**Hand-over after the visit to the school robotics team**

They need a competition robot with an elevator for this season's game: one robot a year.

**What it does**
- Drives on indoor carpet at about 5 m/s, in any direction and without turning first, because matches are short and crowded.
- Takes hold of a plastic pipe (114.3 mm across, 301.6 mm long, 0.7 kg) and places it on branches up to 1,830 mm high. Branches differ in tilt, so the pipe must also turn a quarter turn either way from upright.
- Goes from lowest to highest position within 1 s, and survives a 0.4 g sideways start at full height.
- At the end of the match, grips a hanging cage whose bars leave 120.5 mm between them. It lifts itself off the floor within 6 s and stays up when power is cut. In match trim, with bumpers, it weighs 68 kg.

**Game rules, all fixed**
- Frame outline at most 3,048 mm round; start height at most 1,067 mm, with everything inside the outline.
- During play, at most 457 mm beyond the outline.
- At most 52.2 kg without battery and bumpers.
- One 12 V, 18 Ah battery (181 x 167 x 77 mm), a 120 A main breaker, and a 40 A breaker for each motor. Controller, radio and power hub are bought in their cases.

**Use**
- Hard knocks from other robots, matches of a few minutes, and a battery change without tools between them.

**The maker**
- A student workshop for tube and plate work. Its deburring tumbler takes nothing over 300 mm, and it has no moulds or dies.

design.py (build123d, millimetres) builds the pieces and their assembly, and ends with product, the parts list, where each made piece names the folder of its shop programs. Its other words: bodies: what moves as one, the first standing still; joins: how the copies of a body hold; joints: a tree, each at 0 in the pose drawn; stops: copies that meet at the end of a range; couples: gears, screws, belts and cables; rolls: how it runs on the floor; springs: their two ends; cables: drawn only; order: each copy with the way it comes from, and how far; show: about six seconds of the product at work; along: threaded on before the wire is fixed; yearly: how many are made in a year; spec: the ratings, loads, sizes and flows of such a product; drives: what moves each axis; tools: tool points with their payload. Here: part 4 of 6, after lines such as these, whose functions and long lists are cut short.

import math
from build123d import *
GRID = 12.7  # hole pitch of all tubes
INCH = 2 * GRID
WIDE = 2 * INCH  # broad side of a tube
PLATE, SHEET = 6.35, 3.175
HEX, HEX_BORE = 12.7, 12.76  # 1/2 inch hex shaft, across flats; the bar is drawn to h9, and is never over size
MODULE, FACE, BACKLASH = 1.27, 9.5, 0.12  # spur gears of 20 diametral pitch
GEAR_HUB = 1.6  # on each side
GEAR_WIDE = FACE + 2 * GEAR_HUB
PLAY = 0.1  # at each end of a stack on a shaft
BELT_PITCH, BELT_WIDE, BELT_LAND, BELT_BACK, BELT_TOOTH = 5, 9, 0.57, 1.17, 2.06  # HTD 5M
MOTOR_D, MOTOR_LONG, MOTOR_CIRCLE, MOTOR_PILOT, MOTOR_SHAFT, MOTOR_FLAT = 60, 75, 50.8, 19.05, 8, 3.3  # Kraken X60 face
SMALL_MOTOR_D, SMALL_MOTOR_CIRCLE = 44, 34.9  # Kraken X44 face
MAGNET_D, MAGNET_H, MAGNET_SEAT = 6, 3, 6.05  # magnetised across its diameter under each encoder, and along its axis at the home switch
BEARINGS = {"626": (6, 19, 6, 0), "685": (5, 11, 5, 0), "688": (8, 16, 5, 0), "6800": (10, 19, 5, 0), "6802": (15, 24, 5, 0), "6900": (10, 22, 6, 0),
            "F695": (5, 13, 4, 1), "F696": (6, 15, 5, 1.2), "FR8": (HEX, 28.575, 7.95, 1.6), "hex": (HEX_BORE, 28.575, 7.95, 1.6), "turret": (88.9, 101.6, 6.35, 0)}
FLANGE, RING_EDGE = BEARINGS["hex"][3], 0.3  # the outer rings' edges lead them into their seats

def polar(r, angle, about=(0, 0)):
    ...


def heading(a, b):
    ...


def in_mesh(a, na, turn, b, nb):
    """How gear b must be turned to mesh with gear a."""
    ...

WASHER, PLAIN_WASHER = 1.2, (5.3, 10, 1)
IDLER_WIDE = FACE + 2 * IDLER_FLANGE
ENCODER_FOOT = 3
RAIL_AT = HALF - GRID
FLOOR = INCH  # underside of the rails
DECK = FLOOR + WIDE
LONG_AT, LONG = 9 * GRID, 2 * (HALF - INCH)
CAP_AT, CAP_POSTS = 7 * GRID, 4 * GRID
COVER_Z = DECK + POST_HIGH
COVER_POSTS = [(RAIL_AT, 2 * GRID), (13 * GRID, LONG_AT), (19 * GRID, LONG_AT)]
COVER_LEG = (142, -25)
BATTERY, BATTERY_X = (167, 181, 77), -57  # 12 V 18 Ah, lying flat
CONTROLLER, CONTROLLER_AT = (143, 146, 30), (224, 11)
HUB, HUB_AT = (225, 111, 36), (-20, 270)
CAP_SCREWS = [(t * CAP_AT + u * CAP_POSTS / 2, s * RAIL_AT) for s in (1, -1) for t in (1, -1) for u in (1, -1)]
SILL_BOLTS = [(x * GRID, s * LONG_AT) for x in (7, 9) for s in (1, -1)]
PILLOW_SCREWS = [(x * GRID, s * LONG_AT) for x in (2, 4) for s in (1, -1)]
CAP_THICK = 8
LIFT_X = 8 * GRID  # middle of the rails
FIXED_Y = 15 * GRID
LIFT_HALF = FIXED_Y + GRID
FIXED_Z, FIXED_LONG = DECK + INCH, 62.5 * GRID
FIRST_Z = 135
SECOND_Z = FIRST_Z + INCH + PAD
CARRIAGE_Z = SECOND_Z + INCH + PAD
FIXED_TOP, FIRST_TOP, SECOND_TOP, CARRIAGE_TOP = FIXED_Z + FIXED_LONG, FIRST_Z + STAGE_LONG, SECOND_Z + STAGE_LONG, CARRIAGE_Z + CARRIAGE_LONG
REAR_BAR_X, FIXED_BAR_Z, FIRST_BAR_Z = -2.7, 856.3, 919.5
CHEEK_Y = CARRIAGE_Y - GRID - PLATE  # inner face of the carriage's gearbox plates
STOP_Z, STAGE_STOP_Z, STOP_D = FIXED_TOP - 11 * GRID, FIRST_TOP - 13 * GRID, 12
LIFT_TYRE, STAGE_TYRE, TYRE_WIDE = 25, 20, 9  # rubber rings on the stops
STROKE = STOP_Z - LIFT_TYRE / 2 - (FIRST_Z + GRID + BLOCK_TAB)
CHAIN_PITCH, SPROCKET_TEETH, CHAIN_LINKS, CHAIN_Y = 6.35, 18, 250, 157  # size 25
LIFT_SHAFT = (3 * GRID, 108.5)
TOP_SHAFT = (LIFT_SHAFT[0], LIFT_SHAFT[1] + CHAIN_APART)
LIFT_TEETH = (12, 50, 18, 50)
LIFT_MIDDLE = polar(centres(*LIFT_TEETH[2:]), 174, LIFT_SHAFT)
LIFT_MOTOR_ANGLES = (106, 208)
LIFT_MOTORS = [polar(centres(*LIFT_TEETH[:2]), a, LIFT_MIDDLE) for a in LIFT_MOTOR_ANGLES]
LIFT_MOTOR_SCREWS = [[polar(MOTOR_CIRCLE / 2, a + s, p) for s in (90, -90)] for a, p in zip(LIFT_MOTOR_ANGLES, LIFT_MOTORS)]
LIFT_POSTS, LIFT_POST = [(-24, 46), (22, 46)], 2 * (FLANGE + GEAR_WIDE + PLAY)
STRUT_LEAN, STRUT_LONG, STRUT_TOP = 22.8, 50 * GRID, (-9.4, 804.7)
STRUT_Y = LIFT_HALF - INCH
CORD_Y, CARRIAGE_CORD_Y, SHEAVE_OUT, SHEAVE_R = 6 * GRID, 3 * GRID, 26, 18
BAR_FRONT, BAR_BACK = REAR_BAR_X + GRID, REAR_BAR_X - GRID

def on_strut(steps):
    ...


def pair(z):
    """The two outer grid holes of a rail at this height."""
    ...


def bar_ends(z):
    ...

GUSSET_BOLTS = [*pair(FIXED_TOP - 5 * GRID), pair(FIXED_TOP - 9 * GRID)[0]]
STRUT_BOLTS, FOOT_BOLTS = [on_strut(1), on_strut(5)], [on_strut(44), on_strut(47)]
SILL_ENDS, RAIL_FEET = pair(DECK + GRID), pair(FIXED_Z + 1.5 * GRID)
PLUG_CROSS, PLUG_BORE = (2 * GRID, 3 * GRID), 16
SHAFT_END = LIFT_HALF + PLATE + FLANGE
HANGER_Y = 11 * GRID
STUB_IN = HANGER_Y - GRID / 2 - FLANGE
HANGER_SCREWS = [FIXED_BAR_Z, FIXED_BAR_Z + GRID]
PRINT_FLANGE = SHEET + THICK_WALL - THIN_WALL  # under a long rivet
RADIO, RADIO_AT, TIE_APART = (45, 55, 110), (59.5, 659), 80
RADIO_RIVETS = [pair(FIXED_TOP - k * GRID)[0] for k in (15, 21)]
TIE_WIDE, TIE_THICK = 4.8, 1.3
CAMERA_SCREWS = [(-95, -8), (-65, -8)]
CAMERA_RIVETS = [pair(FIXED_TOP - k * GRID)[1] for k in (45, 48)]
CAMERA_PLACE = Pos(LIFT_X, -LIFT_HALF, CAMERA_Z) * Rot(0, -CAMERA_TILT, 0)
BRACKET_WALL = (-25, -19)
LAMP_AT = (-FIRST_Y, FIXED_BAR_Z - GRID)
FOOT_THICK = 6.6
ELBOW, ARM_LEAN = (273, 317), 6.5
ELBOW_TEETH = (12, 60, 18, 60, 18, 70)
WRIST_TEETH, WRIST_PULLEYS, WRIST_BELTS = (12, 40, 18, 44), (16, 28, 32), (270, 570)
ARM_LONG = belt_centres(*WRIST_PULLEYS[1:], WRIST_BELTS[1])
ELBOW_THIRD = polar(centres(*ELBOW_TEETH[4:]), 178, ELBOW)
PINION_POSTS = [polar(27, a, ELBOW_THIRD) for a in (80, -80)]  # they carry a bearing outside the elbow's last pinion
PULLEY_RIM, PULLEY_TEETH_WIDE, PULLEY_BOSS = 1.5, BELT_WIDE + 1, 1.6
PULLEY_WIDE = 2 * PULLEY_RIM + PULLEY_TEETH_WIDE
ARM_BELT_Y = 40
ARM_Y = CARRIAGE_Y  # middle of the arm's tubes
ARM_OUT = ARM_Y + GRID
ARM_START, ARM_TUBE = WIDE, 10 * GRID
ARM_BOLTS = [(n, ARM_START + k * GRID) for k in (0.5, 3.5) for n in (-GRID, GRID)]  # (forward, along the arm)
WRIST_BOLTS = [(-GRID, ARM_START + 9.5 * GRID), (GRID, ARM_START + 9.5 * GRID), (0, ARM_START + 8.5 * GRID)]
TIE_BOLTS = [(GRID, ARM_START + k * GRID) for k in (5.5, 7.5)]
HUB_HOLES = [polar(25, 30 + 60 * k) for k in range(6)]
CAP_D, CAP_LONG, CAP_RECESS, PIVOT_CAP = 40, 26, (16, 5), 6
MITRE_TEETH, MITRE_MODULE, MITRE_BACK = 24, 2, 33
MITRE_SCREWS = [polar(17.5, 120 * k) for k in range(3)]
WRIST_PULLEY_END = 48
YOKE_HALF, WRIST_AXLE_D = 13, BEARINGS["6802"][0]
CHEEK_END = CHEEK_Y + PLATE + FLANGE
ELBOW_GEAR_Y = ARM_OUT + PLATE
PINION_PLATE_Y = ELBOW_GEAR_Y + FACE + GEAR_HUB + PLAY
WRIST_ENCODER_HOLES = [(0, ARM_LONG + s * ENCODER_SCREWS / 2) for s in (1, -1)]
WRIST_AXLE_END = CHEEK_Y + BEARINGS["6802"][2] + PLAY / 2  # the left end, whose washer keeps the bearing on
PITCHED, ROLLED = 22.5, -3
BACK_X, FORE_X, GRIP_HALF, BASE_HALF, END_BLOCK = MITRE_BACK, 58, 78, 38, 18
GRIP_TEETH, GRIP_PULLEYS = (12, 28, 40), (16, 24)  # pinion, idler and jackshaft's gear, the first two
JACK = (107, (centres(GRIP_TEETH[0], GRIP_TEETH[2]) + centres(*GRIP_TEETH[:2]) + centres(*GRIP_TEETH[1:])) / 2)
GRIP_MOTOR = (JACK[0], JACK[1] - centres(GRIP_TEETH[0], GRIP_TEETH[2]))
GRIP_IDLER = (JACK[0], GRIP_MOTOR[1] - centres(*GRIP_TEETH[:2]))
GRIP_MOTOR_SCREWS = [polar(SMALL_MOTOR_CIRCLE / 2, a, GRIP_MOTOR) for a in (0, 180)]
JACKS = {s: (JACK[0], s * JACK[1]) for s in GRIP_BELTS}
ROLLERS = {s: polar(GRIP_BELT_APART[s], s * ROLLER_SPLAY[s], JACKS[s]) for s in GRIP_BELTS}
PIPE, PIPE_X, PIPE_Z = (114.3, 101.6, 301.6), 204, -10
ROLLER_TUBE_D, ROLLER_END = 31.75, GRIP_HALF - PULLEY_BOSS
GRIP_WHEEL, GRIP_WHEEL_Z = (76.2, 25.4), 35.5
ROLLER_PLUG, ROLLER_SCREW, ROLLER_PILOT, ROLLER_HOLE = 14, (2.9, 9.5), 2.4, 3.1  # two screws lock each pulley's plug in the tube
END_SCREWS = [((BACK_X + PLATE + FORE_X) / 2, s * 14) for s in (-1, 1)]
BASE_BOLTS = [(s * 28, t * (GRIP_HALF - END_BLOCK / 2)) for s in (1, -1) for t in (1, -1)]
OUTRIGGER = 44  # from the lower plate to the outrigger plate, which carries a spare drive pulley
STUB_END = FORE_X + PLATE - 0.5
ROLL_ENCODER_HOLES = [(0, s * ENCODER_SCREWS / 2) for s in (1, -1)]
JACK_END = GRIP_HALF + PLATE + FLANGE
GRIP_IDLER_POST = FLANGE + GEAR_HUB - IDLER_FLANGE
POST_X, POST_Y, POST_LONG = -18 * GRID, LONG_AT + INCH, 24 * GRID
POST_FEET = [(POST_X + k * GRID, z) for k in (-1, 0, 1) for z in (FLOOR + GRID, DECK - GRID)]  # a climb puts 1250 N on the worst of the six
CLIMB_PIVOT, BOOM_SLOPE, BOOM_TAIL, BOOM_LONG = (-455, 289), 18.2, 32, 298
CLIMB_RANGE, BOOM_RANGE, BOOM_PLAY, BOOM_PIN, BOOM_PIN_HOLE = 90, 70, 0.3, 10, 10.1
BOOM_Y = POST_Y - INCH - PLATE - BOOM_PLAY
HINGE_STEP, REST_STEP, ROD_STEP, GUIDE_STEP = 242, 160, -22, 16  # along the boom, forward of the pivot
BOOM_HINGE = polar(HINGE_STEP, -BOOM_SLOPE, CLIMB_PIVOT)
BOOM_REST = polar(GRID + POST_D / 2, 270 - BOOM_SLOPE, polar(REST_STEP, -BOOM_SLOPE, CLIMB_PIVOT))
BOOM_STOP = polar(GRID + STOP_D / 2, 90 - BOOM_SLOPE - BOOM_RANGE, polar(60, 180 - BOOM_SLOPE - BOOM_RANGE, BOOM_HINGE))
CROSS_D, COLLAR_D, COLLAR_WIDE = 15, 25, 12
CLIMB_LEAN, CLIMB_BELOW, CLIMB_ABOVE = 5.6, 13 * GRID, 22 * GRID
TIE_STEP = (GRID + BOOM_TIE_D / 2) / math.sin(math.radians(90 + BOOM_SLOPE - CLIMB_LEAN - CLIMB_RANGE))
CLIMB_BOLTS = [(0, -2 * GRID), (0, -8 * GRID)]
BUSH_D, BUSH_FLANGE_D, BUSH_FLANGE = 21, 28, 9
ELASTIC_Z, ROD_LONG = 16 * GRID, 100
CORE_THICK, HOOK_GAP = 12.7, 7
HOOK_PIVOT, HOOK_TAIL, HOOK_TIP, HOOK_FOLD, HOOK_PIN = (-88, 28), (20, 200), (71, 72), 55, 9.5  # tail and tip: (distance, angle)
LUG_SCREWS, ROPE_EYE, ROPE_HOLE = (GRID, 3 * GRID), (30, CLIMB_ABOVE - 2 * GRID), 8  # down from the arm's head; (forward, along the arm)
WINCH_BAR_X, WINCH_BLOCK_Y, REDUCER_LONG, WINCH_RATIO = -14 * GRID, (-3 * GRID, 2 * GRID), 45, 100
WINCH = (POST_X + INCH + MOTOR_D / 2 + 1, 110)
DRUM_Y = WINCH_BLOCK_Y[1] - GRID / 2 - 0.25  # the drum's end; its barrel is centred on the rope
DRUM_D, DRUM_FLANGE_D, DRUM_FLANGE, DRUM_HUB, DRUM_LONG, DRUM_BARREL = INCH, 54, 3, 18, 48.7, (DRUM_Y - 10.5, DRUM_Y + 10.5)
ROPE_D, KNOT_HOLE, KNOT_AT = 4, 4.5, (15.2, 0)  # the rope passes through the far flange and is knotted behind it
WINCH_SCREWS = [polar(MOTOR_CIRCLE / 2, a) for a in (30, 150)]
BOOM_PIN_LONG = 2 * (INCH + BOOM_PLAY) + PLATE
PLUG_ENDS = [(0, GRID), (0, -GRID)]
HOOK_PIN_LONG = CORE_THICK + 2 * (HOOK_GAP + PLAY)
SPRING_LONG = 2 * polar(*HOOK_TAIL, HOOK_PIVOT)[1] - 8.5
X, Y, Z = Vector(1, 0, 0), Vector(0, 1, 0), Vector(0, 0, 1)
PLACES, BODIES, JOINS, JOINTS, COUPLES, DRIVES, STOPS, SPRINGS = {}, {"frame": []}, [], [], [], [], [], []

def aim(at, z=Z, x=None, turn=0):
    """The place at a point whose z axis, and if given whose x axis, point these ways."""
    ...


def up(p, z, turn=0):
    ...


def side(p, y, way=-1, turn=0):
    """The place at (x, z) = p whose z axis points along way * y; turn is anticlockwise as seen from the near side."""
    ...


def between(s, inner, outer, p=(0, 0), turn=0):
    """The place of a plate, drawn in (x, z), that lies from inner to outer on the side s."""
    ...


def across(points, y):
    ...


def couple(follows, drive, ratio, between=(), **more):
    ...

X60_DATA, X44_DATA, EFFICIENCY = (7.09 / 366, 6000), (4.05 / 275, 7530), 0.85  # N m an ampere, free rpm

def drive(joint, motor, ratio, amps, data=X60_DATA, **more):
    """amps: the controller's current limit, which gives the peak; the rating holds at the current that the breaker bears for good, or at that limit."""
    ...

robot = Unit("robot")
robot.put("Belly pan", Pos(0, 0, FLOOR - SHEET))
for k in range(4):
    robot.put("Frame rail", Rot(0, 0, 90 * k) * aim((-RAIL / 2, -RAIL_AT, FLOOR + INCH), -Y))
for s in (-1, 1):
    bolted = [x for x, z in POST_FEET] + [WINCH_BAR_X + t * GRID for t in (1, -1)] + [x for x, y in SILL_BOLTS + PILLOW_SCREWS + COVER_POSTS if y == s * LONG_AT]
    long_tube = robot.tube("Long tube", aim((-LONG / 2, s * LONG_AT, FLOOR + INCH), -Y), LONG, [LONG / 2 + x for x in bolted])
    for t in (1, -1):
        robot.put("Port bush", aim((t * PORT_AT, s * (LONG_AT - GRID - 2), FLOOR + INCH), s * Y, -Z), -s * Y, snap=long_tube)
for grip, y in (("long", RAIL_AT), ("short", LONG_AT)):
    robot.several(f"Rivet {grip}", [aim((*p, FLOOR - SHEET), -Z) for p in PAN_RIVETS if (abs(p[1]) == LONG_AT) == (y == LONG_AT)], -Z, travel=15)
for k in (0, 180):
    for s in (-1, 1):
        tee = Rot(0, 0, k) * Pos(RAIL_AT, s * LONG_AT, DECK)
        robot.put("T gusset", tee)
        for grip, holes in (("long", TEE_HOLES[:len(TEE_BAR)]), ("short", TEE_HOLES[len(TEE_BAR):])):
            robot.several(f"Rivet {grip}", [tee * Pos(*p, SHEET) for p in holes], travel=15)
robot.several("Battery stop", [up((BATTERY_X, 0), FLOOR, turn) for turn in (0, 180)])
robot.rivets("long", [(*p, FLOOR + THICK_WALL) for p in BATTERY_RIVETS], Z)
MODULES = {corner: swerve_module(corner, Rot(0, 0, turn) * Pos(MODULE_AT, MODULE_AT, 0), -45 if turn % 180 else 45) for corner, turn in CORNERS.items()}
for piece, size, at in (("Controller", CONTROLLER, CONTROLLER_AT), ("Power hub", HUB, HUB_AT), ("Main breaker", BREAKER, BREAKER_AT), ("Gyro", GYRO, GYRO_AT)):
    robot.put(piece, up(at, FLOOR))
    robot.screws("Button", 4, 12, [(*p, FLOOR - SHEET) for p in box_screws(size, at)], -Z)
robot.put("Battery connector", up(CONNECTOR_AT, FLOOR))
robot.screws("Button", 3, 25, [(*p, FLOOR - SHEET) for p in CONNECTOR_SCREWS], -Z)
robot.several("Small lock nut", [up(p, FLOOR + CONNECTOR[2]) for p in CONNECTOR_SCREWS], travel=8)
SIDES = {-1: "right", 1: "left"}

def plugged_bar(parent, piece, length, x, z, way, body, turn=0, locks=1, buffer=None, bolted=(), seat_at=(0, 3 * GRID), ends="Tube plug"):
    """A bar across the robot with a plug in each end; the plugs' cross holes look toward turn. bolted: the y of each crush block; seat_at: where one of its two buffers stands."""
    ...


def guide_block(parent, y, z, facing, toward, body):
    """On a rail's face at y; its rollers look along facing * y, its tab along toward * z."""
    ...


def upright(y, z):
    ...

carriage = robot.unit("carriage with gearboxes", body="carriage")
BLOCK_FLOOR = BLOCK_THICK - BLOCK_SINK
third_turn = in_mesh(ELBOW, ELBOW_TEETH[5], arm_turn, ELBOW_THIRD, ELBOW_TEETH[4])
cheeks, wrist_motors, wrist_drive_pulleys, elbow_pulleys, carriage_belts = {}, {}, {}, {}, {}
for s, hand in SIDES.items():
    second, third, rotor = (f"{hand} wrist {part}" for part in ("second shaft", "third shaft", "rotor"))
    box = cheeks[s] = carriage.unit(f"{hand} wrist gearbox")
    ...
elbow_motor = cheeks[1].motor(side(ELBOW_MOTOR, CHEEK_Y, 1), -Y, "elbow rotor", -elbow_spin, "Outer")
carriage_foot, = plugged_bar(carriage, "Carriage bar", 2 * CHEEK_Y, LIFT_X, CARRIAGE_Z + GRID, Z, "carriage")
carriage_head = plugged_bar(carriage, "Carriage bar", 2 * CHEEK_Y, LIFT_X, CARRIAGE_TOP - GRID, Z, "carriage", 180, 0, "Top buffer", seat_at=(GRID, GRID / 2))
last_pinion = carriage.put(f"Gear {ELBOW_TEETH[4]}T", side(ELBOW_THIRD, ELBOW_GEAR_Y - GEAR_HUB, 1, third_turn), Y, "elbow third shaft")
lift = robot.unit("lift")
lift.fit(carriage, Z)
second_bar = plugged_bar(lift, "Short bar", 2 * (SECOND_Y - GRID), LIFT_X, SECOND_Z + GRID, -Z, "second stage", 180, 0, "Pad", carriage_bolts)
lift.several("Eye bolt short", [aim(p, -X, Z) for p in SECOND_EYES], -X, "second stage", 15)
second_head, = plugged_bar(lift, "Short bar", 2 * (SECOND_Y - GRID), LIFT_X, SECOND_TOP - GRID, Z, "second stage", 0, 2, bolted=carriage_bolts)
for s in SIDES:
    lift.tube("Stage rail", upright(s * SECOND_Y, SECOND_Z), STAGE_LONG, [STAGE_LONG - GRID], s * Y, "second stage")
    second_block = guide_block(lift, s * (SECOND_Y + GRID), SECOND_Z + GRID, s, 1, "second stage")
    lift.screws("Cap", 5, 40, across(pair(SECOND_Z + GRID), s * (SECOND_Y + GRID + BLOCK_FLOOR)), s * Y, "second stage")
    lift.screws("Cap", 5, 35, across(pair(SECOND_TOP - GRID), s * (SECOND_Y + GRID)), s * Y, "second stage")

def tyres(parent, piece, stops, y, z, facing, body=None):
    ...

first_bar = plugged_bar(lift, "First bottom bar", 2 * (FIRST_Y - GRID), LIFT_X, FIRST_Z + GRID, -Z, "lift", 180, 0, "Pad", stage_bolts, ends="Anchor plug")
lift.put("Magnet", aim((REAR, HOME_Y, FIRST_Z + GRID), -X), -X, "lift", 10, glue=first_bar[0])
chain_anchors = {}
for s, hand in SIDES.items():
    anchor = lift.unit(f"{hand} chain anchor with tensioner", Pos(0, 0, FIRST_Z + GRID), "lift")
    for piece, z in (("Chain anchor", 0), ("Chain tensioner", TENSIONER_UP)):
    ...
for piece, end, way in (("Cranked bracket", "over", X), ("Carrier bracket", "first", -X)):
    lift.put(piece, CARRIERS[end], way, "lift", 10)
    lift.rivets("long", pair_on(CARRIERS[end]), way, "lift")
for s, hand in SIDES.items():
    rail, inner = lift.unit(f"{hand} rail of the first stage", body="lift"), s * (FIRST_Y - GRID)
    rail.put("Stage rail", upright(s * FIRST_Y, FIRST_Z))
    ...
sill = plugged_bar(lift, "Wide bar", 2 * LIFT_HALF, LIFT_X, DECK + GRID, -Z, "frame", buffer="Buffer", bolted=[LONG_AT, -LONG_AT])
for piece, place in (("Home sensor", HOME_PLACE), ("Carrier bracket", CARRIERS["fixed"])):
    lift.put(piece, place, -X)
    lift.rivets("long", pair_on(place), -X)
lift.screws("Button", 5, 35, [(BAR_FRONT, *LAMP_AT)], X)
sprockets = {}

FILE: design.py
def sprocket(shaft, at, s, inner):
    """Between two sleeves, from the inner bearing's face outward."""
    shaft.sleeve(side(at, s * inner, s), CHAIN_Y - GEAR_WIDE / 2 - inner, s * Y, shaft.body)
    sprockets[at, s] = shaft.put("Sprocket", side(at, s * CHAIN_Y), s * Y, travel=100)
    shaft.sleeve(side(at, s * LIFT_HALF, -s), LIFT_HALF - CHAIN_Y - GEAR_WIDE / 2, s * Y, shaft.body)


low_shaft = lift.unit("lift shaft with sprockets", body="lift shaft")
low_shaft.put("Lift shaft", side(LIFT_SHAFT, SHAFT_END + PLAY / 2))
for s, hand in SIDES.items():
    pillow = low_shaft.unit(f"{hand} pillow block with bearing", body="frame")
    block = pillow.put("Pillow block", side(LIFT_SHAFT, s * LONG_AT + GRID / 2))
    pillow.bearing("hex", side(LIFT_SHAFT, s * (LONG_AT + GRID / 2 + FLANGE), -s), s * Y, "frame", "lift shaft", block)
    low_shaft.fit(pillow, s * Y, 150)
    sprocket(low_shaft, LIFT_SHAFT, s, LONG_AT + GRID / 2 + FLANGE)
    stub = lift.unit(f"{hand} top shaft in its hanger", body=f"{hand} top shaft")
    block = stub.put("Shaft hanger", side(TOP_SHAFT, s * HANGER_Y + GRID / 2, -1, -90), body="frame")
    stub.bearing("hex", side(TOP_SHAFT, s * STUB_IN, s), -s * Y, "frame", stub.body, block)
    stub.put("Top shaft", side(TOP_SHAFT, s * (STUB_IN - PLAY / 2), s), s * Y, travel=100)
    stub.shaft_end((TOP_SHAFT[0], s * (STUB_IN - PLAY / 2), TOP_SHAFT[1]), -s * Y, stub.body)
    sprocket(stub, TOP_SHAFT, s, STUB_IN + BEARINGS["hex"][2])
    lift.fit(stub, [4 * X, 100 * s * Y])
    lift.screws("Button", 5, 35, [(BAR_BACK, s * HANGER_Y, z) for z in HANGER_SCREWS], -X)
    lift.joint(stub.body, "frame", (TOP_SHAFT[0], s * CHAIN_Y, TOP_SHAFT[1]), Y)
lift.put("Signal lamp", aim((BAR_BACK, *LAMP_AT), -X), -X)
lift.fit(low_shaft, [-3 * Z, -100 * X])
lift.joint("lift shaft", "frame", (LIFT_SHAFT[0], 0, LIFT_SHAFT[1]), Y)
RISER_CLIPS = [aim((LIFT_X - GRID, LIFT_HALF, FIXED_TOP - k * GRID), Y, X) for k in (50, 39, 28, 17)]  # for the leads that go up the lift
middle_turn = in_mesh(LIFT_SHAFT, LIFT_TEETH[3], 0, LIFT_MIDDLE, LIFT_TEETH[2])
lift_plates = {}
for s, hand in SIDES.items():
    rail, outer = lift.unit(f"{hand} fixed rail"), s * (LIFT_HALF + PLATE)
    rail.tube("Fixed rail", upright(s * FIXED_Y, FIXED_Z), FIXED_LONG, [z - FIXED_Z for _, z in (RAIL_FEET[0], *GUSSET_BOLTS[1:], pair(STOP_Z)[0])])
    guide_block(rail, s * (FIXED_Y - GRID), FIXED_TOP - GRID, -s, -1, "frame")
    gusset = rail.put("Strut gusset", between(s, LIFT_HALF, LIFT_HALF + PLATE), s * Y)
    rail.bolts(45, across(pair(FIXED_TOP - 2 * GRID), s * (FIXED_Y - GRID - BLOCK_FLOOR)), -s * Y, BLOCK_FLOOR + INCH + PLATE)
    lift_plates[s] = rail.put("Lift plate", between(s, LIFT_HALF, LIFT_HALF + PLATE), s * Y)
    rail.bolts(40, across(GUSSET_BOLTS + RAIL_FEET, outer), s * Y, PLATE + INCH)
    stops = rail.several("Lift stop", [side(p, s * (FIXED_Y - GRID), -s) for p in pair(STOP_Z)], -s * Y, travel=15)
    rail.screws("Cap", 5, 35, across(pair(STOP_Z), s * LIFT_HALF), s * Y)
    lift_tyres = tyres(rail, "Lift tyre", stops, s * (FIXED_Y - GRID), STOP_Z, -s)
    rail.bearing("hex", side(TOP_SHAFT, s * SHAFT_END, -s), s * Y, "frame", f"{hand} top shaft", gusset)
    rail.bearing("hex", side(LIFT_SHAFT, s * SHAFT_END, -s), s * Y, "frame", "lift shaft", lift_plates[s])
    lift.fit(rail, s * Y)
    lift.screws("Cap", 5, 16, across(SILL_ENDS + bar_ends(FIXED_BAR_Z), outer), s * Y)
    lift.shaft_end((TOP_SHAFT[0], s * (SHAFT_END + PLAY / 2), TOP_SHAFT[1]), s * Y, f"{hand} top shaft")
lift.shaft_end((LIFT_SHAFT[0], SHAFT_END + PLAY / 2, LIFT_SHAFT[1]), Y, "lift shaft")
lift.several("Cable clip", RISER_CLIPS, Y, travel=25)
lift.several("Rivet short", [clip * Pos(0, 0, SHEET) for clip in RISER_CLIPS], Y, travel=15)
chains = {s: lift.put("Chain", side(LIFT_SHAFT, s * CHAIN_Y, -1, 90), "wound") for s in SIDES}

# Lift gearbox, on the near side
gear_y, outer_y = -SHAFT_END - PLAY, LIFT_HALF + PLATE + LIFT_POST
lift.bearing("FR8", side(LIFT_MIDDLE, -SHAFT_END, 1), -Y, "frame", "lift middle shaft", lift_plates[-1])
lift.put("Lift middle shaft", side(LIFT_MIDDLE, gear_y + PLAY / 2, -1, middle_turn), -Y, "lift middle shaft")
lift_motors, lift_pinions = [], []
for k, (at, angle, screws) in enumerate(zip(LIFT_MOTORS, LIFT_MOTOR_ANGLES, LIFT_MOTOR_SCREWS), 1):
    spin = in_mesh(LIFT_MIDDLE, LIFT_TEETH[1], middle_turn, at, LIFT_TEETH[0])
    unit = lift.unit(f"lift motor {k} with pinion")
    lift_motors.append(unit.motor(side(at, -LIFT_HALF, -1, angle), Y, f"lift rotor {k}", spin - angle, "Inner"))
    lift_pinions.append(unit.pinion(LIFT_TEETH[0], side(at, gear_y - GEAR_HUB, -1, spin), f"lift rotor {k}"))
    lift.fit(unit, Y if k == 1 else [Vector(polar(45, angle)[0], 0, polar(45, angle)[1]), 150 * Z], 40)
    lift.screws("Button", 5, 12, across(screws, -LIFT_HALF - PLATE), -Y)
    lift.joint(f"lift rotor {k}", "frame", (at[0], gear_y, at[1]), Y)
big = lift.put(f"Gear {LIFT_TEETH[1]}T", side(LIFT_MIDDLE, gear_y, -1, middle_turn), -Y, "lift middle shaft")
small = lift.put(f"Gear {LIFT_TEETH[2]}T", side(LIFT_MIDDLE, gear_y - GEAR_WIDE, -1, middle_turn), -Y, "lift middle shaft")
lift.sleeve(side(LIFT_SHAFT, gear_y), GEAR_WIDE, -Y, "lift shaft")
output = lift.put(f"Gear {LIFT_TEETH[3]}T", side(LIFT_SHAFT, gear_y - GEAR_WIDE), -Y, "lift shaft")
lift.shaft_end((LIFT_SHAFT[0], -SHAFT_END - 2 * GEAR_WIDE - 1.5 * PLAY, LIFT_SHAFT[1]), -Y, "lift shaft")
lift.several("Lift post", [side(p, -LIFT_HALF - PLATE) for p in LIFT_POSTS], -Y)
cover = lift.unit("outer plate with bearing")
outer_plate = cover.put("Lift outer plate", between(-1, outer_y, outer_y + PLATE))
cover.bearing("FR8", side(LIFT_MIDDLE, FLANGE - outer_y), Y, "frame", "lift middle shaft", outer_plate)
lift.fit(cover, -Y, 20)
lift.bolts(50, across(LIFT_POSTS, -outer_y - PLATE), -Y, LIFT_POST + 2 * PLATE)
lift.joint("lift middle shaft", "frame", (LIFT_MIDDLE[0], gear_y, LIFT_MIDDLE[1]), Y)
robot.fit(lift, Z, 200)
robot.bolts(90, [(*p, FLOOR - SHEET) for p in SILL_BOLTS], -Z, FIXED_Z - FLOOR + SHEET)
robot.screws("Cap", 5, 65, [(*p, FLOOR - SHEET) for p in PILLOW_SCREWS], -Z)

robot.joint("lift", "frame", (LIFT_X, 0, FIRST_Z), Z, "slide", range=[0, STROKE])
robot.joint("second stage", "lift", (LIFT_X, 0, SECOND_Z), Z, "slide", range=[0, STROKE])
robot.joint("carriage", "second stage", (LIFT_X, 0, CARRIAGE_Z), Z, "slide", range=[0, STROKE])
# Every slide ends on rubber both ways; the controller slows down before it, and its set heights stay 10 short
for name, low, high in (("lift", [first_bar[0], sill[1]], [foot_block, lift_tyres[0]]), ("second stage", [second_bar[0], first_bar[1]], [second_block, stage_tyres[0]]),
                        ("carriage", [carriage_foot, second_bar[1]], [carriage_head[1], second_head])):
    STOPS += [{"joint": name, "at": 0, "between": low}, {"joint": name, "at": STROKE, "between": high}]
PER_MM = 360 / (SPROCKET_TEETH * CHAIN_PITCH)
couple("second stage", "lift", 1, cable=True)
couple("carriage", "second stage", 1, cable=True)
couple("lift shaft", "lift", -PER_MM, (sprockets[LIFT_SHAFT, 1], chain_anchors[1]), belt=chains[1])
for s, hand in SIDES.items():
    couple(f"{hand} top shaft", "lift shaft", 1, (sprockets[TOP_SHAFT, s], sprockets[LIFT_SHAFT, s]), belt=chains[s])
couple("lift middle shaft", "lift shaft", -LIFT_TEETH[3] / LIFT_TEETH[2], (small, output))
for k, pinion in enumerate(lift_pinions, 1):
    couple(f"lift rotor {k}", "lift middle shaft", -LIFT_TEETH[1] / LIFT_TEETH[0], (pinion, big))
lift_gain = LIFT_TEETH[1] / LIFT_TEETH[0] * LIFT_TEETH[3] / LIFT_TEETH[2] * math.radians(PER_MM) * 1000  # N for each N m of a motor
drive("lift", lift_motors[0], 2 * lift_gain, 60, speed=round(X60_DATA[1] * math.tau / 60 / lift_gain * 1000))

# Arm: drawn with z along it
ARM_PLACE = Pos(ELBOW[0], 0, ELBOW[1]) * Rot(0, -ARM_LEAN, 0)
YOKE_PLACE = ARM_PLACE * Pos(0, 0, ARM_LONG) * Rot(0, ARM_LEAN - PITCHED, 0)
GRIP_PLACE = YOKE_PLACE * Rot(ROLLED, 0, 0)
root = robot.unit("elbow", ARM_PLACE, "elbow")
root.steps = robot.steps
O = (0, 0)
root.put("Elbow spacer", side(O, 0), X)
for s, hand in SIDES.items():
    root.sleeve(side(O, s * CHEEK_END, s), ARM_OUT - CHEEK_END, s * Y, "elbow")
    root.joint(f"{hand} elbow pulley", "elbow", (0, s * ARM_BELT_Y, 0), Y)

# Gripper
gripper = robot.unit("gripper", GRIP_PLACE, "wrist roll")
yoke = gripper.put("Wrist yoke", Rot(-ROLLED, 0, 0) * aim((0, 0, 0), X, -Z), body="wrist pitch")
gripper.put("Encoder magnet", aim((STUB_END - MAGNET_H + 1, 0, 0), X), X, "wrist pitch", glue=yoke)
crown = gripper.unit("output gear with bearing")
output_mitre = crown.put("Mitre gear", aim((0, 0, 0), -X, Y))
crown.bearing("6802", aim((MITRE_BACK, 0, 0), -X), X, "wrist roll", "wrist pitch", output_mitre, yoke)
gripper.fit(crown, X)
gripper.put("Circlip", aim((MITRE_BACK + 0.05, 0, 0), X), "opened", "wrist pitch")
gripper.put("Gripper back plate", aim((BACK_X, 0, 0), X, Y), X)
gripper.screws("Button", 4, 12, [(BACK_X + PLATE, *p) for p in MITRE_SCREWS], X)
gripper.several("End block", [aim((BACK_X + PLATE, 0, t * (GRIP_HALF - END_BLOCK / 2)), X, t * Y) for t in (1, -1)], X)
fore = gripper.unit("fore plate with bearing")
fore_plate = fore.put("Gripper fore plate", aim((FORE_X + PLATE, 0, 0), -X, Y))
fore.bearing("6802", aim((FORE_X, 0, 0), X), -X, "wrist roll", "wrist pitch", fore_plate, yoke)
gripper.fit(fore, X, 20)
gripper.bolts(40, [(BACK_X, *p) for p in BASE_BOLTS], -X, FORE_X + PLATE - BACK_X, head="Button")
gripper.put("Encoder", aim((FORE_X + PLATE, 0, 0), X, Z), X)
gripper.screws("Button", 3, 8, [(FORE_X + PLATE + ENCODER_FOOT, *p) for p in ROLL_ENCODER_HOLES], X)
pinion_n, idler_n, jack_n = GRIP_TEETH
idler_turn = in_mesh(JACKS[-1], jack_n, 0, GRIP_IDLER, idler_n)
grip_spin = in_mesh(GRIP_IDLER, idler_n, idler_turn, GRIP_MOTOR, pinion_n)
jack_turn = {-1: 0, 1: in_mesh(GRIP_MOTOR, pinion_n, grip_spin, JACK, jack_n)}
plate_top = GRIP_HALF + PLATE
bottom = gripper.put("Gripper bottom plate", Pos(0, 0, -plate_top), -Z)
gripper.screws("Button", 5, 20, [(*END_SCREWS[1], -plate_top)], -Z)
jack_pulleys, roller_pulleys, grip_belts = {}, {}, {}
for s, hand in SIDES.items():
    body, jack = f"{hand} roller", f"{hand} jackshaft"
    roller = gripper.unit(f"{body} with wheels", up(ROLLERS[s], 0), body)
    barrel = roller.put("Roller tube", Pos(0, 0, PULLEY_WIDE - ROLLER_END))
    for t in (1, -1):
        roller.put("Green wheel" if s > 0 else "Dark wheel", Pos(0, 0, t * GRIP_WHEEL_Z), t * Z, press=barrel)
    axle = roller.put("Roller axle", Pos(), Z, "wrist roll", 140)
    for t in (1, -1):
        end = aim((0, 0, t * ROLLER_END), -t * Z)
        roller_pulleys[s] = roller.put("Roller pulley", end, t * Z)
        roller.bearing("6900", end, t * Z, body, "wrist roll", roller_pulleys[s], axle)
        roller.put("Roller shim", aim((0, 0, t * ROLLER_END), t * Z), t * Z, "wrist roll", 10)
    for way in (Y, -Y):
        roller.several("Roller screw", [aim(way * ROLLER_TUBE_D / 2 + t * Z * (ROLLER_END - PULLEY_WIDE - ROLLER_PLUG / 2), way) for t in (1, -1)], way, travel=10)
    gripper.fit(roller, Z, 20)
    gripper.screws("Cap", 5, 16, [(*ROLLERS[s], -plate_top)], -Z)
    gripper.bearing("hex", up(JACKS[s], -JACK_END, jack_turn[s]), -Z, "wrist roll", jack, bottom)
    jack_pulleys[s] = gripper.put("Small pulley", aim((*JACKS[s], PULLEY_WIDE - ROLLER_END), -Z, Vector(*polar(1, jack_turn[s]))), Z, jack, 20)
    grip_belts[s] = gripper.put(f"{hand} gripper belt".capitalize(), up(JACKS[s], (PULLEY_WIDE - BELT_WIDE) / 2 - ROLLER_END, heading(JACKS[s], ROLLERS[s])), "wound")
    if s < 0:
        collars = [up(JACKS[s], z, jack_turn[s] - 90) for z in (PULLEY_WIDE - ROLLER_END + PLAY, GRIP_HALF - COLLAR_WIDE - PLAY)]  # their screws look outward
        gripper.several("Hex collar", collars, -Y, jack)
    else:  # no collar would clear the motor
        gripper.sleeve(up(JACKS[s], PULLEY_WIDE - ROLLER_END), GRIP_HALF + ROLLER_END - PULLEY_WIDE, Z, jack)
    gripper.joint(body, "wrist roll", (*ROLLERS[s], 0), Z)
    gripper.joint(jack, "wrist roll", (*JACKS[s], 0), Z)
lid = gripper.unit("top plate with motor")
top = lid.put("Gripper top plate", Pos(0, 0, GRIP_HALF))
for s, hand in SIDES.items():
    lid.bearing("hex", aim((*JACKS[s], JACK_END), -Z, Vector(*polar(1, jack_turn[s]))), Z, "wrist roll", f"{hand} jackshaft", top)
lid.put("Idler bolt", aim((*GRIP_IDLER, GRIP_HALF), -Z), -Z, travel=35)
grip_motor = lid.motor(up(GRIP_MOTOR, GRIP_HALF, 90), -Z, "gripper rotor", grip_spin - 90, "Outer", small=True)
lid.screws("Button", 5, 12, [(*p, plate_top) for p in GRIP_MOTOR_SCREWS])
grip_pinion = lid.pinion(pinion_n, up(GRIP_MOTOR, JACK_END + GEAR_HUB, grip_spin), "gripper rotor")
lid.put("Gripper idler spacer", up(GRIP_IDLER, plate_top))
grip_idler = lid.idler(idler_n, up(GRIP_IDLER, JACK_END + GEAR_HUB, idler_turn), "gripper idler", "wrist roll", Z)
lid.put("Large lock nut", up(GRIP_IDLER, plate_top + GRIP_IDLER_POST + IDLER_WIDE), travel=15)
gripper.fit(lid, Z, 90)
GRIP_CLIP = up(END_SCREWS[1], plate_top, 90)
gripper.put("Small cable clip", GRIP_CLIP)
gripper.screws("Button", 5, 20, [(*END_SCREWS[0], plate_top), (*END_SCREWS[1], plate_top + SHEET)])
gripper.screws("Button", 5, 16, [(*p, plate_top) for p in ROLLERS.values()])
low = -plate_top - OUTRIGGER
gripper.sleeve(aim((*JACKS[-1], -JACK_END), -Z), OUTRIGGER - FLANGE - PULLEY_WIDE - PULLEY_BOSS, -Z, "right jackshaft")
gripper.put("Spare pulley", aim((*JACKS[-1], low + PULLEY_WIDE + PULLEY_BOSS), -Z), -Z, "right jackshaft")
gripper.put("Outrigger post", up(END_SCREWS[0], low), -Z)
outrigger = gripper.put("Outrigger plate", Pos(0, 0, low - PLATE), -Z)
gripper.screws("Cap", 5, 70, [(*END_SCREWS[0], low - PLATE)], -Z)
gripper.bearing("hex", up(JACKS[-1], low - PLATE - FLANGE), -Z, "wrist roll", "right jackshaft", outrigger)
jack_gears, jack_top = {}, JACK_END + GEAR_WIDE + PLAY / 2
for s, hand in SIDES.items():
    jack, end = f"{hand} jackshaft", (-JACK_END if s > 0 else low - PLATE - FLANGE) - PLAY / 2
    gripper.put("Jackshaft" if s > 0 else "Long jackshaft", up(JACKS[s], end, jack_turn[s]), Z, jack, 240)
    jack_gears[s] = gripper.put(f"Gear {jack_n}T", up(JACKS[s], JACK_END, jack_turn[s]), Z, jack, 30)
    gripper.shaft_end((*JACKS[s], jack_top), Z, jack)
    gripper.shaft_end((*JACKS[s], end), -Z, jack)
gripper.several("Long set screw", [at * aim((HEX / 2 + 6, 0, COLLAR_WIDE / 2), X) for at in collars], -Y, "right jackshaft", 10)
gripper.joint("gripper rotor", "wrist roll", (*GRIP_MOTOR, GRIP_HALF), Z)
gripper.joint("gripper idler", "wrist roll", (*GRIP_IDLER, GRIP_HALF), Z)
couple("right jackshaft", "right roller", GRIP_PULLEYS[1] / GRIP_PULLEYS[0], (jack_pulleys[-1], roller_pulleys[-1]), belt=grip_belts[-1])
couple("gripper idler", "right jackshaft", -jack_n / idler_n, (grip_idler, jack_gears[-1]))
couple("gripper rotor", "gripper idler", -idler_n / pinion_n, (grip_pinion, grip_idler))
couple("left jackshaft", "gripper rotor", -pinion_n / jack_n, (jack_gears[1], grip_pinion))
couple("left roller", "left jackshaft", GRIP_PULLEYS[0] / GRIP_PULLEYS[1], (roller_pulleys[1], jack_pulleys[1]), belt=grip_belts[1])
drive("right roller", grip_motor, jack_n / pinion_n * GRIP_PULLEYS[1] / GRIP_PULLEYS[0], 20, X44_DATA)

# Wrist, built onto the gripper
wrist = robot.unit("wrist with gripper", YOKE_PLACE, "wrist pitch")
wrist.fit(gripper, Z)
wrist_axle = wrist.put("Wrist axle", side(O, 0, 1), -Y, travel=120)
wrist.put("Set screw", aim((0.01 - WRIST_AXLE_D / 2 - 5, 0, 0), -X), -X, travel=10)
wrist.put("Encoder magnet", side(O, MAGNET_H - 0.5 - ELBOW_GEAR_Y), -Y, glue=wrist_axle)
mitres, wrist_pulleys = {}, {}
for s, hand in SIDES.items():
    body, turn = f"{hand} wrist gear", s * ROLLED + 180 / MITRE_TEETH
    wrist.put("Inner wrist spacer", side(O, s * YOKE_HALF, s), s * Y, travel=90)
    gear = wrist.unit(f"{body} with pulley", body=body)
    mitres[s] = gear.put("Mitre gear", side(O, 0, -s, turn))
    gear.bearing("6802", side(O, s * MITRE_BACK, -s), s * Y, body, "wrist pitch", mitres[s])
    gear.put("Middle wrist spacer", side(O, s * MITRE_BACK, s), s * Y, "wrist pitch", 20)
    place = side(O, s * WRIST_PULLEY_END, -s, turn)
    wrist_pulleys[s] = gear.put("Wrist pulley", place, s * Y)
    gear.screws("Button", 4, 20, [(place * Pos(*p)).position for p in MITRE_SCREWS], s * Y)
    gear.bearing("6802", place, s * Y, body, "wrist pitch", wrist_pulleys[s])
    wrist.fit(gear, s * Y, 90)
    wrist.put("Outer wrist spacer", side(O, s * WRIST_PULLEY_END, s), s * Y)
    wrist.joint(body, "wrist pitch", (0, s * MITRE_BACK, 0), Y)
    couple(body, "wrist roll", -s, (mitres[s], output_mitre))

# A fixture holds the wrist over the carriage. The endless belts go over the open ends of its axle and of the elbow's pulleys, before the arm's sides shut them in
robot.fit(wrist, X, 150)
wrist.steps = robot.steps
arm_belts = {s: root.put("Arm belt", side(O, s * ARM_BELT_Y + BELT_WIDE / 2, -1, 90), "wound") for s in SIDES}
root.several("Arm tie", [side(p, ARM_Y - GRID) for p in TIE_BOLTS], -Y, travel=160)
for s, hand in SIDES.items():
    limb, outer = root.unit(f"{hand} side of the arm"), s * ELBOW_GEAR_Y
    limb.tube("Arm tube", aim((0, s * ARM_Y, ARM_START), Y, Z), ARM_TUBE, [z - ARM_START for _, z in ARM_BOLTS[::2] + TIE_BOLTS])
    limb.put("Arm plate", between(s, ARM_OUT, ELBOW_GEAR_Y), s * Y)
    limb.bolts(40, across(ARM_BOLTS, outer), s * Y, PLATE + INCH, head="Button")
    limb.put("Wrist plate", aim((0, outer, 0), -s * Y, s * X), s * Y)
    inner = limb.put("Wrist plate", aim((0, s * (CHEEK_Y + PLATE), 0), -s * Y, s * X), -s * Y)
    limb.bolts(45, across(WRIST_BOLTS, outer), s * Y, 2 * PLATE + INCH, head="Button")
    limb.bearing("6802", side((0, ARM_LONG), s * CHEEK_Y, s), -s * Y, "elbow", "wrist pitch", inner)
    root.fit(limb, s * Y, 80)
    root.put("Tie clamp", side(TIE_BOLTS[0], s * ARM_OUT, s, 90), s * Y)
    root.screws("Cap", 5, 40, across(TIE_BOLTS, s * (ARM_OUT + PLATE)), s * Y)

ARM_CLIP = side((-GRID, ARM_START + 6.5 * GRID), ARM_OUT, 1, 180)
root.put("Small cable clip", ARM_CLIP, Y)
root.put("Rivet short", ARM_CLIP * Pos(0, 0, SHEET), Y, travel=15)
wrist.put("End washer", side(O, WRIST_AXLE_END, 1), Y, travel=50)
wrist.screws("Button", 5, 12, [(0, WRIST_AXLE_END + WASHER, 0)], Y, before=[40 * Y])
root.put("Encoder", side((0, ARM_LONG), -ELBOW_GEAR_Y, -1, 90), -Y)
root.screws("Button", 3, 8, across(WRIST_ENCODER_HOLES, -ELBOW_GEAR_Y - ENCODER_FOOT), -Y)
root.put("Elbow axle", side(O, -ELBOW_GEAR_Y, 1), -Y, travel=220)
elbow_gear = root.put("Elbow gear", side(O, ELBOW_GEAR_Y, 1), Y)
root.screws("Button", 5, 16, across(HUB_HOLES[::2], ELBOW_GEAR_Y + FACE), Y)
root.shaft_end((0, ELBOW_GEAR_Y + FACE, 0), Y, "elbow")
root.put("Pivot cap", side(O, -ELBOW_GEAR_Y), -Y)
root.screws("Button", 5, 16, [(0, -ELBOW_GEAR_Y - PIVOT_CAP, 0)], -Y)
robot.several("Pinion post", [side(p, CHEEK_Y + PLATE, 1) for p in PINION_POSTS], Y, "carriage")
outboard = robot.unit("pinion plate with bearing", body="carriage")
plate = outboard.put("Pinion plate", between(1, PINION_PLATE_Y, PINION_PLATE_Y + PLATE))
outboard.bearing("hex", side(ELBOW_THIRD, PINION_PLATE_Y + PLATE + FLANGE, -1, third_turn), Y, "carriage", "elbow third shaft", plate)
robot.fit(outboard, Y, 30)
robot.screws("Cap", 5, 55, across(PINION_POSTS, PINION_PLATE_Y + PLATE), Y, "carriage")
robot.shaft_end((ELBOW_THIRD[0], PINION_PLATE_Y + PLATE + FLANGE + PLAY / 2, ELBOW_THIRD[1]), Y, "elbow third shaft")
for s, hand in SIDES.items():
    couple(f"{hand} elbow pulley", f"{hand} wrist gear", WRIST_PULLEYS[2] / WRIST_PULLEYS[1], (elbow_pulleys[s], wrist_pulleys[s]), belt=arm_belts[s])
    couple(f"{hand} wrist third shaft", f"{hand} elbow pulley", WRIST_PULLEYS[1] / WRIST_PULLEYS[0], (wrist_drive_pulleys[s], elbow_pulleys[s]), belt=carriage_belts[s])
# The controller holds the elbow under 95 while the lift is down, and the pitch under 70 while the arm is upright; the ranges leave this out
root.joint("elbow", "carriage", (0, 0, 0), Y, range=[-5, 125])
wrist.joint("wrist pitch", "elbow", (0, 0, 0), -Y, range=[-10, 150])
gripper.joint("wrist roll", "wrist pitch", (MITRE_BACK, 0, 0), X, range=[-100, 100])
couple("elbow third shaft", "elbow", -ELBOW_TEETH[5] / ELBOW_TEETH[4], (last_pinion, elbow_gear))
drive("elbow", elbow_motor, math.prod(ELBOW_TEETH[1::2]) / math.prod(ELBOW_TEETH[::2]), 45)
wrist_ratio = math.prod(WRIST_TEETH[1::2]) / math.prod(WRIST_TEETH[::2]) * WRIST_PULLEYS[2] / WRIST_PULLEYS[0]
drive("wrist pitch", wrist_motors[-1], wrist_ratio, 20, **{"with": "wrist roll"})
drive("wrist roll", wrist_motors[1], wrist_ratio, 20, **{"with": "wrist pitch"})
grip = robot.unit("grip", GRIP_PLACE, "wrist roll")
grip.steps = robot.steps
pipe = grip.put("Pipe", Pos(PIPE_X, 0, PIPE_Z - PIPE[2] / 2), X, travel=150)

# Winch
winch = robot.unit("winch")
plugged_bar(winch, "Short bar", 2 * (LONG_AT - GRID), WINCH_BAR_X, DECK - GRID, Z, "frame", 180, bolted=WINCH_BLOCK_Y)
far_y, near_y = WINCH_BLOCK_Y[::-1]
face_y = far_y + GRID / 2
winch.put("Winch block", side(WINCH, face_y))
reducer = winch.step([winch.copy("Reducer", side(WINCH, face_y)), winch.copy("Reducer output", side(WINCH, face_y), "drum"),
                      winch.copy("Reducer input", side(WINCH, face_y + REDUCER_LONG - 3), "winch rotor")], Y, 80)
winch_motor = winch.motor(side(WINCH, face_y + REDUCER_LONG), Y, "winch rotor", 0)
winch.screws("Cap", 5, 65, [(WINCH[0] + x, face_y - GRID, WINCH[1] + z) for x, z in WINCH_SCREWS], -Y)
winch.put("Drum", side(WINCH, DRUM_Y), -Y, "drum")
support = winch.unit("winch block with bearing")
block = support.put("Winch block", side(WINCH, near_y + GRID / 2))
support.bearing("hex", side(WINCH, near_y + GRID / 2 + FLANGE), Y, "frame", "drum", block)
winch.fit(support, -Y, 30)
winch.screws("Cap", 5, 35, [(WINCH_BAR_X + t * GRID, y, DECK - INCH) for t in (1, -1) for y in WINCH_BLOCK_Y], -Z)
robot.fit(winch, Z, 150)
for s in SIDES:
    robot.screws("Cap", 5, 35, [(WINCH_BAR_X + t * GRID, s * (LONG_AT + GRID), DECK - GRID) for t in (1, -1)], s * Y, before=[30 * s * Y, 150 * Z])
robot.joint("drum", "frame", (WINCH[0], 0, WINCH[1]), Y)
robot.joint("winch rotor", "frame", (WINCH[0], face_y + REDUCER_LONG, WINCH[1]), Y)
couple("winch rotor", "drum", WINCH_RATIO, reducer[:0:-1], unit=True)

# Struts, and what the lift's frame carries
for s in SIDES:
    down = Vector(-math.sin(math.radians(STRUT_LEAN)), 0, -math.cos(math.radians(STRUT_LEAN)))
    back = Vector(down.Z, 0, -down.X)
    robot.tube("Rear post", aim((POST_X, s * POST_Y, FLOOR), Y, Z), POST_LONG, [z - FLOOR for _, z in POST_FEET], off_grid=[z - FLOOR for _, z in FOOT_BOLTS])
    robot.bolts(60, across(POST_FEET, s * (POST_Y + GRID)), s * Y, WIDE, before=[70 * X, 200 * Z])
    strut = robot.unit(f"{SIDES[s]} strut")
    strut.tube("Strut", aim((STRUT_TOP[0], s * STRUT_Y, STRUT_TOP[1]), back, down), STRUT_LONG, [math.dist(STRUT_TOP, p) for p in STRUT_BOLTS + FOOT_BOLTS])
    ear = aim(Vector(on_strut(3)[0], s * STRUT_Y, on_strut(3)[1]) + back * GRID, back, down)
    strut.put("Panel ear", ear, back)
    strut.several("Rivet long", [ear * Pos(0, t * GRID, PRINT_FLANGE) for t in (1, -1)], back, travel=15)
    robot.fit(strut, back, 80)
    robot.bolts(65, across(STRUT_BOLTS, s * (LIFT_HALF + PLATE)), s * Y, PLATE + WIDE)
    robot.put("Strut foot", side(FOOT_BOLTS[0], s * LIFT_HALF, s, 270 - STRUT_LEAN), [s * Y, -80 * down])
    robot.put("Boom gusset", between(s, POST_Y - GRID - PLATE, POST_Y - GRID), -s * Y)
    robot.several("Foot sleeve", [side(p, s * LIFT_HALF, s) for p in FOOT_BOLTS], s * Y)
    robot.several("End washer", [side(p, s * (LIFT_HALF + FOOT_THICK), s) for p in FOOT_BOLTS], s * Y)
    robot.screws("Cap", 5, 90, across(FOOT_BOLTS, s * (LIFT_HALF + FOOT_THICK + WASHER)), s * Y)
robot.put("Radio plate", side((0, 0), -LIFT_HALF), -Y)
robot.several("Rivet long", [side(p, -LIFT_HALF - PRINT_FLANGE) for p in RADIO_RIVETS], -Y, travel=15)
radio = robot.put("Radio", side(RADIO_AT, -LIFT_HALF - PRINT_FLANGE), -Y)
for t in (1, -1):
    robot.put("Radio tie", aim((RADIO_AT[0], -LIFT_HALF - TIE_THICK - 0.2, RADIO_AT[1] + t * TIE_APART / 2), -Z, X), "tied", tie=radio)
robot.put("Camera bracket", CAMERA_PLACE, -Y)
robot.several("Rivet long", [side(p, -LIFT_HALF - PRINT_FLANGE) for p in CAMERA_RIVETS], -Y, travel=15)
eye = robot.unit("camera", CAMERA_PLACE)
eye.steps = robot.steps
eye.put("Emblem disc", aim((BRACKET_WALL[1], 0, 0), X, Y), X)
eye.put("Camera", aim((BRACKET_WALL[1] + PLATE, 0, 0), X, Y), X)
eye.screws("Button", 4, 20, [(BRACKET_WALL[0], *p) for p in CAMERA_SCREWS], -X)

# Climber arm, drawn with z along it
CLIMB_PLACE = Pos(CLIMB_PIVOT[0], 0, CLIMB_PIVOT[1]) * Rot(0, CLIMB_LEAN, 0)
climber = robot.unit("climber arm with head", CLIMB_PLACE, "climber")
climber_arm = climber.tube("Climber arm", aim((0, 0, -CLIMB_BELOW), X, Z), CLIMB_BELOW + CLIMB_ABOVE, [CLIMB_BELOW + z for _, z in (*CLIMB_BOLTS, (0, ELASTIC_Z))])
for z, way in ((CLIMB_ABOVE, 1), (-CLIMB_BELOW, -1)):
    climber.put("Head plug" if way > 0 else "Tube plug", aim((0, 0, z), -way * Z, -Y), way * Z)
climber.screws("Button", 5, 12, [(0, -INCH, CLIMB_ABOVE - PLUG_CROSS[0])], -Y)
for s in SIDES:
    cheek = climber.put("Climber cheek", between(s, INCH, INCH + PLATE), s * Y)
    climber.put("Climber bush", side((0, 0), s * INCH, s), s * Y, press=cheek)
climber.bolts(75, across(CLIMB_BOLTS, -INCH - PLATE), -Y, WIDE + 2 * PLATE)
climber.screws("Button", 5, 20, [(0, -INCH - PLATE, PLUG_CROSS[0] - CLIMB_BELOW)], -Y)
climber.put("Climber foot", Pos(0, 0, -CLIMB_BELOW - PLATE), -Z)
climber.screws("Button", 5, 16, [(*p, -CLIMB_BELOW - PLATE) for p in PLUG_ENDS], -Z)
climber.put("Rope lug", side(O, GRID / 2), X)
climber.screws("Cap", 5, 35, [(-GRID, 0, CLIMB_ABOVE - z) for z in LUG_SCREWS], -X)
barb = climber.put("Barb", Pos(0, 0, CLIMB_ABOVE))
climber.several("End washer", [up(p, CLIMB_ABOVE + CORE_THICK) for p in PLUG_ENDS], travel=10)
climber.screws("Button", 5, 25, [(*p, CLIMB_ABOVE + CORE_THICK + WASHER) for p in PLUG_ENDS])
climber.put("Eye bolt long", aim((GRID, 0, ELASTIC_Z), X, Z), X, travel=40)
climber.put("Lock nut", aim((-GRID, 0, ELASTIC_Z), -X), -X, travel=12)
pin_low = CLIMB_ABOVE - HOOK_GAP - PLAY
pin_high = pin_low + HOOK_PIN_LONG
tails = {}
for s, hand in SIDES.items():
    body, pivot = f"{hand} hook", (HOOK_PIVOT[0], s * HOOK_PIVOT[1])
    tail = tails[s] = polar(HOOK_TAIL[0], s * HOOK_TAIL[1], pivot)
    pins = climber.several("Hook pin", [up(p, pin_low) for p in (pivot, tail)], Z, body)
    for t, z in ((1, pin_high), (-1, pin_low)):
        climber.put("Hook spacer", aim((*pivot, z), -t * Z), t * Z, body, 20)
        climber.put("Hook", aim((*pivot, z + (t - s) * PLATE / 2), s * Z), t * Z, body, 20)
        climber.screws("Cap", 5, 16, [(*p, z + t * PLATE) for p in (pivot, tail)], t * Z, body)
    climber.joint(body, "climber", (*pivot, CLIMB_ABOVE), -s * Z, range=[0, HOOK_FOLD])
    STOPS += [{"joint": body, "at": at, "between": [pins[1], barb]} for at in (0, HOOK_FOLD)]
spring_z = pin_high + PLATE + 2.6
spring = climber.put("Hook spring", aim((tails[1][0], -SPRING_LONG / 2, spring_z), Y), Z, "right hook", 15)
SPRINGS.append({"copy": spring, "from": ["right hook", climber.point((tails[1][0], -SPRING_LONG / 2, spring_z))], "to": ["left hook", climber.point((tails[1][0], SPRING_LONG / 2, spring_z))]})
climber.put("Cross shaft", side((0, 0), BOOM_Y - GRID), Y, "boom", 150)
for s in SIDES:
    collar_y = INCH + PLATE + BUSH_FLANGE + PLAY
    climber.put("Shaft collar", side((0, 0), s * collar_y, s, 180), s * Y, "boom", 70)
    climber.put("Set screw", aim((-COLLAR_D / 2, s * (collar_y + COLLAR_WIDE / 2), 0), -X), -X, "boom", 10)

BOOM_PLACE = Pos(CLIMB_PIVOT[0], 0, CLIMB_PIVOT[1]) * Rot(0, BOOM_SLOPE, 0)
booms = robot.unit("booms with climber arm", BOOM_PLACE, "boom")
booms.fit(climber, Z)
boom_tie = booms.put("Boom tie", side((TIE_STEP, 0), BOOM_Y - GRID), X)
for s, hand in SIDES.items():
    boom = booms.unit(f"{hand} boom", Pos(0, s * BOOM_Y, 0))
    boom_tube = boom.put("Boom", side((-BOOM_TAIL, 0), 0))
    for x, turn in ((TIE_STEP, 90), (GUIDE_STEP, 0), (0, 0), (ROD_STEP, 0)):
        boom.put("Square crush block", Pos(x, 0, 0) * Rot(turn, 0, 0), -X, travel=BOOM_LONG / 2, glue=boom_tube)
    boom.put("Cage guide", aim((0, 0, GRID + (1 - s) * PLATE / 2), s * Z))
    boom.put("Elastic rod", Pos(ROD_STEP, 0, GRID + PLATE))
    boom.screws("Button", 5, 40, [(ROD_STEP, 0, -GRID)], -Z)
    boom.bolts(40, [(GUIDE_STEP, 0, GRID + PLATE)], Z, INCH + PLATE, head="Button")
    boom.shaft_end((ROD_STEP, 0, GRID + PLATE + ROD_LONG), Z, "boom")
    booms.fit(boom, s * Y, 40)
    booms.screws("Cap", 6, 35, [(0, s * (BOOM_Y + GRID), 0)], s * Y)
    booms.screws("Button", 5, 35, [(TIE_STEP, s * (BOOM_Y + GRID), 0)], s * Y)
gusset_y = POST_Y - GRID - PLATE
boom_rest = robot.put("Boom rest", side(BOOM_REST, gusset_y), -X)
for s in SIDES:
    robot.screws("Cap", 6, 16, across([BOOM_REST], s * (POST_Y - GRID)), s * Y)
    boom_stop = robot.put("Stage stop", side(BOOM_STOP, s * gusset_y, -s), -s * Y)
    robot.put("Washer", side(BOOM_STOP, s * (gusset_y - TYRE_WIDE), -s), -s * Y)
    robot.screws("Button", 5, 16, across([BOOM_STOP], s * (gusset_y - TYRE_WIDE - PLAIN_WASHER[2])), -s * Y)
robot.fit(booms, Vector(polar(1, 180 - BOOM_SLOPE)[0], 0, polar(1, 180 - BOOM_SLOPE)[1]), 300)
for s, hand in SIDES.items():
    pin, end = robot.unit(f"{hand} boom pin with washer"), POST_Y + GRID
    pin.put("Boom pin", side(BOOM_HINGE, s * end, -s))
    pin.shaft_end((BOOM_HINGE[0], s * (end - BOOM_PIN_LONG), BOOM_HINGE[1]), -s * Y, "frame")
    robot.fit(pin, -s * Y, 70)
    robot.put("End washer", side(BOOM_HINGE, s * end, s), [3 * s * Y, 100 * X])
    robot.screws("Button", 5, 12, across([BOOM_HINGE], s * (end + WASHER)), s * Y, before=[100 * X])
robot.joint("boom", "frame", (BOOM_HINGE[0], 0, BOOM_HINGE[1]), Y, range=[0, BOOM_RANGE], after={"climber": CLIMB_RANGE})
robot.joint("climber", "boom", (CLIMB_PIVOT[0], 0, CLIMB_PIVOT[1]), Y, range=[0, CLIMB_RANGE])
STOPS += [{"joint": "boom", "at": 0, "between": [boom_tube, boom_rest]}, {"joint": "boom", "at": BOOM_RANGE, "between": [boom_tube, boom_stop]},
          {"joint": "climber", "at": CLIMB_RANGE, "between": [climber_arm, boom_tie]}]
rope_ends = [(CLIMB_PLACE * Rot(0, a, 0) * Pos(ROPE_EYE[0], 0, ROPE_EYE[1])).position for a in (0, CLIMB_RANGE)]
wound = math.dist(WINCH, (rope_ends[0].X, rope_ends[0].Z)) - math.dist(WINCH, (rope_ends[1].X, rope_ends[1].Z))
drum_ratio = wound / ((DRUM_D + ROPE_D) / 2) / math.radians(CLIMB_RANGE)
couple("drum", "climber", -drum_ratio, cable=True)
drive("climber", winch_motor, WINCH_RATIO * drum_ratio, 20, brake=True)  # the brake is the reducer's ratchet: it holds without power, and its solenoid frees it to pay out

# Side panel mounts, cover and battery
for x, y in CAP_SCREWS + COVER_POSTS:
    robot.put("Deck post", Pos(x, y, DECK), travel=20)
robot.screws("Cap", 5, 65, [(*p, FLOOR - SHEET) for p in CAP_SCREWS + COVER_POSTS], -Z)
robot.several("Panel cap", [Rot(0, 0, k) * Pos(t * CAP_AT, -RAIL_AT, COVER_Z) for k in (0, 180) for t in (1, -1)], travel=20)
robot.screws("Button", 5, 16, [(*p, COVER_Z + CAP_THICK) for p in CAP_SCREWS])
robot.put("Cover leg", up(COVER_LEG, FLOOR), travel=20)
robot.screws("Button", 5, 12, [(*COVER_LEG, FLOOR - SHEET)], -Z)
robot.put("Cover", Pos(0, 0, COVER_Z), X, travel=250)
robot.screws("Button", 5, 12, [(*p, COVER_Z + SHEET) for p in (*COVER_POSTS, COVER_LEG)])
battery = robot.put("Battery", Pos(BATTERY_X, 0, FLOOR), [170 * Z, -30 * X, 500 * Y])
robot.put("Battery strap", Pos(BATTERY_X, 0, FLOOR), "threaded", tie=battery)  # it closes by hook and loop


# ---- Cords and harness; knots, cable ties and the sleeves over the main terminals are left out
CABLES = []
RED, DARK, YELLOW, GREEN, CORD = "red rubber", "black rubber", "yellow rubber", "green rubber", "light grey fabric"
MAIN_LEAD, MOTOR_LEAD, SMALL_LEAD, BUS_LEAD, CORD_D = 8, 3.5, 2, 1.6, 3  # 6, 12, 18 and 22 AWG


def cable(d, finish, *route, bend=0, shift=(0, 0, 0)):
    """route: corners, with a body's name before those that ride on it; shift sets the inner corners off in a bundle."""
    body, corners = "frame", []
    for item in route:
        if isinstance(item, str):
            body = item
        else:
            corners.append((body, Vector(item)))
    corners[2:-2] = [(body, p + Vector(shift)) for body, p in corners[2:-2]]
    legs = [b - a for (_, a), (_, b) in zip(corners, corners[1:])]
    through = [(*corners[0], legs[0])]
    for k, ((body, p), a, b) in enumerate(zip(corners[1:], legs, legs[1:])):
        room = min(a.length * (0.49 if k else 0.95), b.length * (0.49 if k < len(legs) - 2 else 0.95))
        cut = min(max(bend, 4 * d) * math.tan(math.radians(max(a.get_angle(b), 20) / 2)), room)
        through += [(body, p - a.normalized() * cut, a), (body, p + b.normalized() * cut, b)]
    through.append((*corners[-1], legs[-1]))
    CABLES.append({"d": d, "finish": finish, "through": [[body, [round(v, 2) for v in p], [round(v, 3) for v in way.normalized()]] for body, p, way in through]})


def plug(place, at, way=Z, out=18):
    """A terminal, and the first corner of its lead."""
    return [(place * Pos(*at)).position, (place * Pos(Vector(at) + way * out)).position]


def motor_plug(motor, pole, out=13):
    """pole: 1 and -1 are the power terminals, 0 is the bus."""
    piece, number = motor[0].rsplit("-", 1)
    r = (MOTOR_D if piece == "Motor" else SMALL_MOTOR_D) / 2
    return plug(PLACES[piece][int(number) - 1], (0.4 * r * pole, -0.5 * r * abs(pole), -MOTOR_LONG), -Z, out)


def pair_of(d, colours, start, route, end, slot=(0, 0, 0), bend=0):
    """Two wires side by side; start and end give the plug of each pole."""
    for pole, colour in zip((1, -1), colours):
        cable(d, colour, *start(pole), *route, *end(pole)[::-1], bend=bend, shift=Vector(slot) + Vector(1, 1, 1) * 0.36 * d * pole)


def poles(place, at, way=Z, apart=Vector(2.5, 0, 0), out=18):
    return lambda pole: plug(place, Vector(at) + apart * pole, way, out)


HUB_PLACE, CONTROLLER_PLACE = up(HUB_AT, FLOOR + HUB[2] + 8), up(CONTROLLER_AT, FLOOR + CONTROLLER[2] + 7)
outputs = {row: iter(range(10)) for row in (1, -1)}


def supply(row, route, end, d=MOTOR_LEAD, slot=(0, 0, 0), bend=0):
    """From the next free output in a row of the hub, counted from the rear."""
    pair_of(d, (RED, DARK), poles(HUB_PLACE, (17 * (next(outputs[row]) - 4.5), 46 * row, 0), out=26), route, end, slot, bend)


def power(row, motor, *route, slot=(0, 0, 0)):
    supply(row, route, lambda pole: motor_plug(motor, pole), slot=slot)


def bus_plug(motor, *body):
    return lambda pole: [*body, *[p + Vector(0.6, 0.6, 0) * pole for p in motor_plug(motor, 0)]]


def bus(start, *route_and_end, slot=(0, 0, 0)):
    *route, end = route_and_end
    pair_of(BUS_LEAD, (YELLOW, GREEN), start, route, end, slot, 14)


# Cascade cords: the second stage and the carriage are pulled up by some and down by others, so they follow the first stage both ways
def round_sheave(body, x, y, z, way):
    """way: 1 over it, -1 under it."""
    return [body, *[(x + s * (SHEAVE_R + 0.6), y, z + way * (SHEAVE_R + 0.6)) for s in SIDES]]
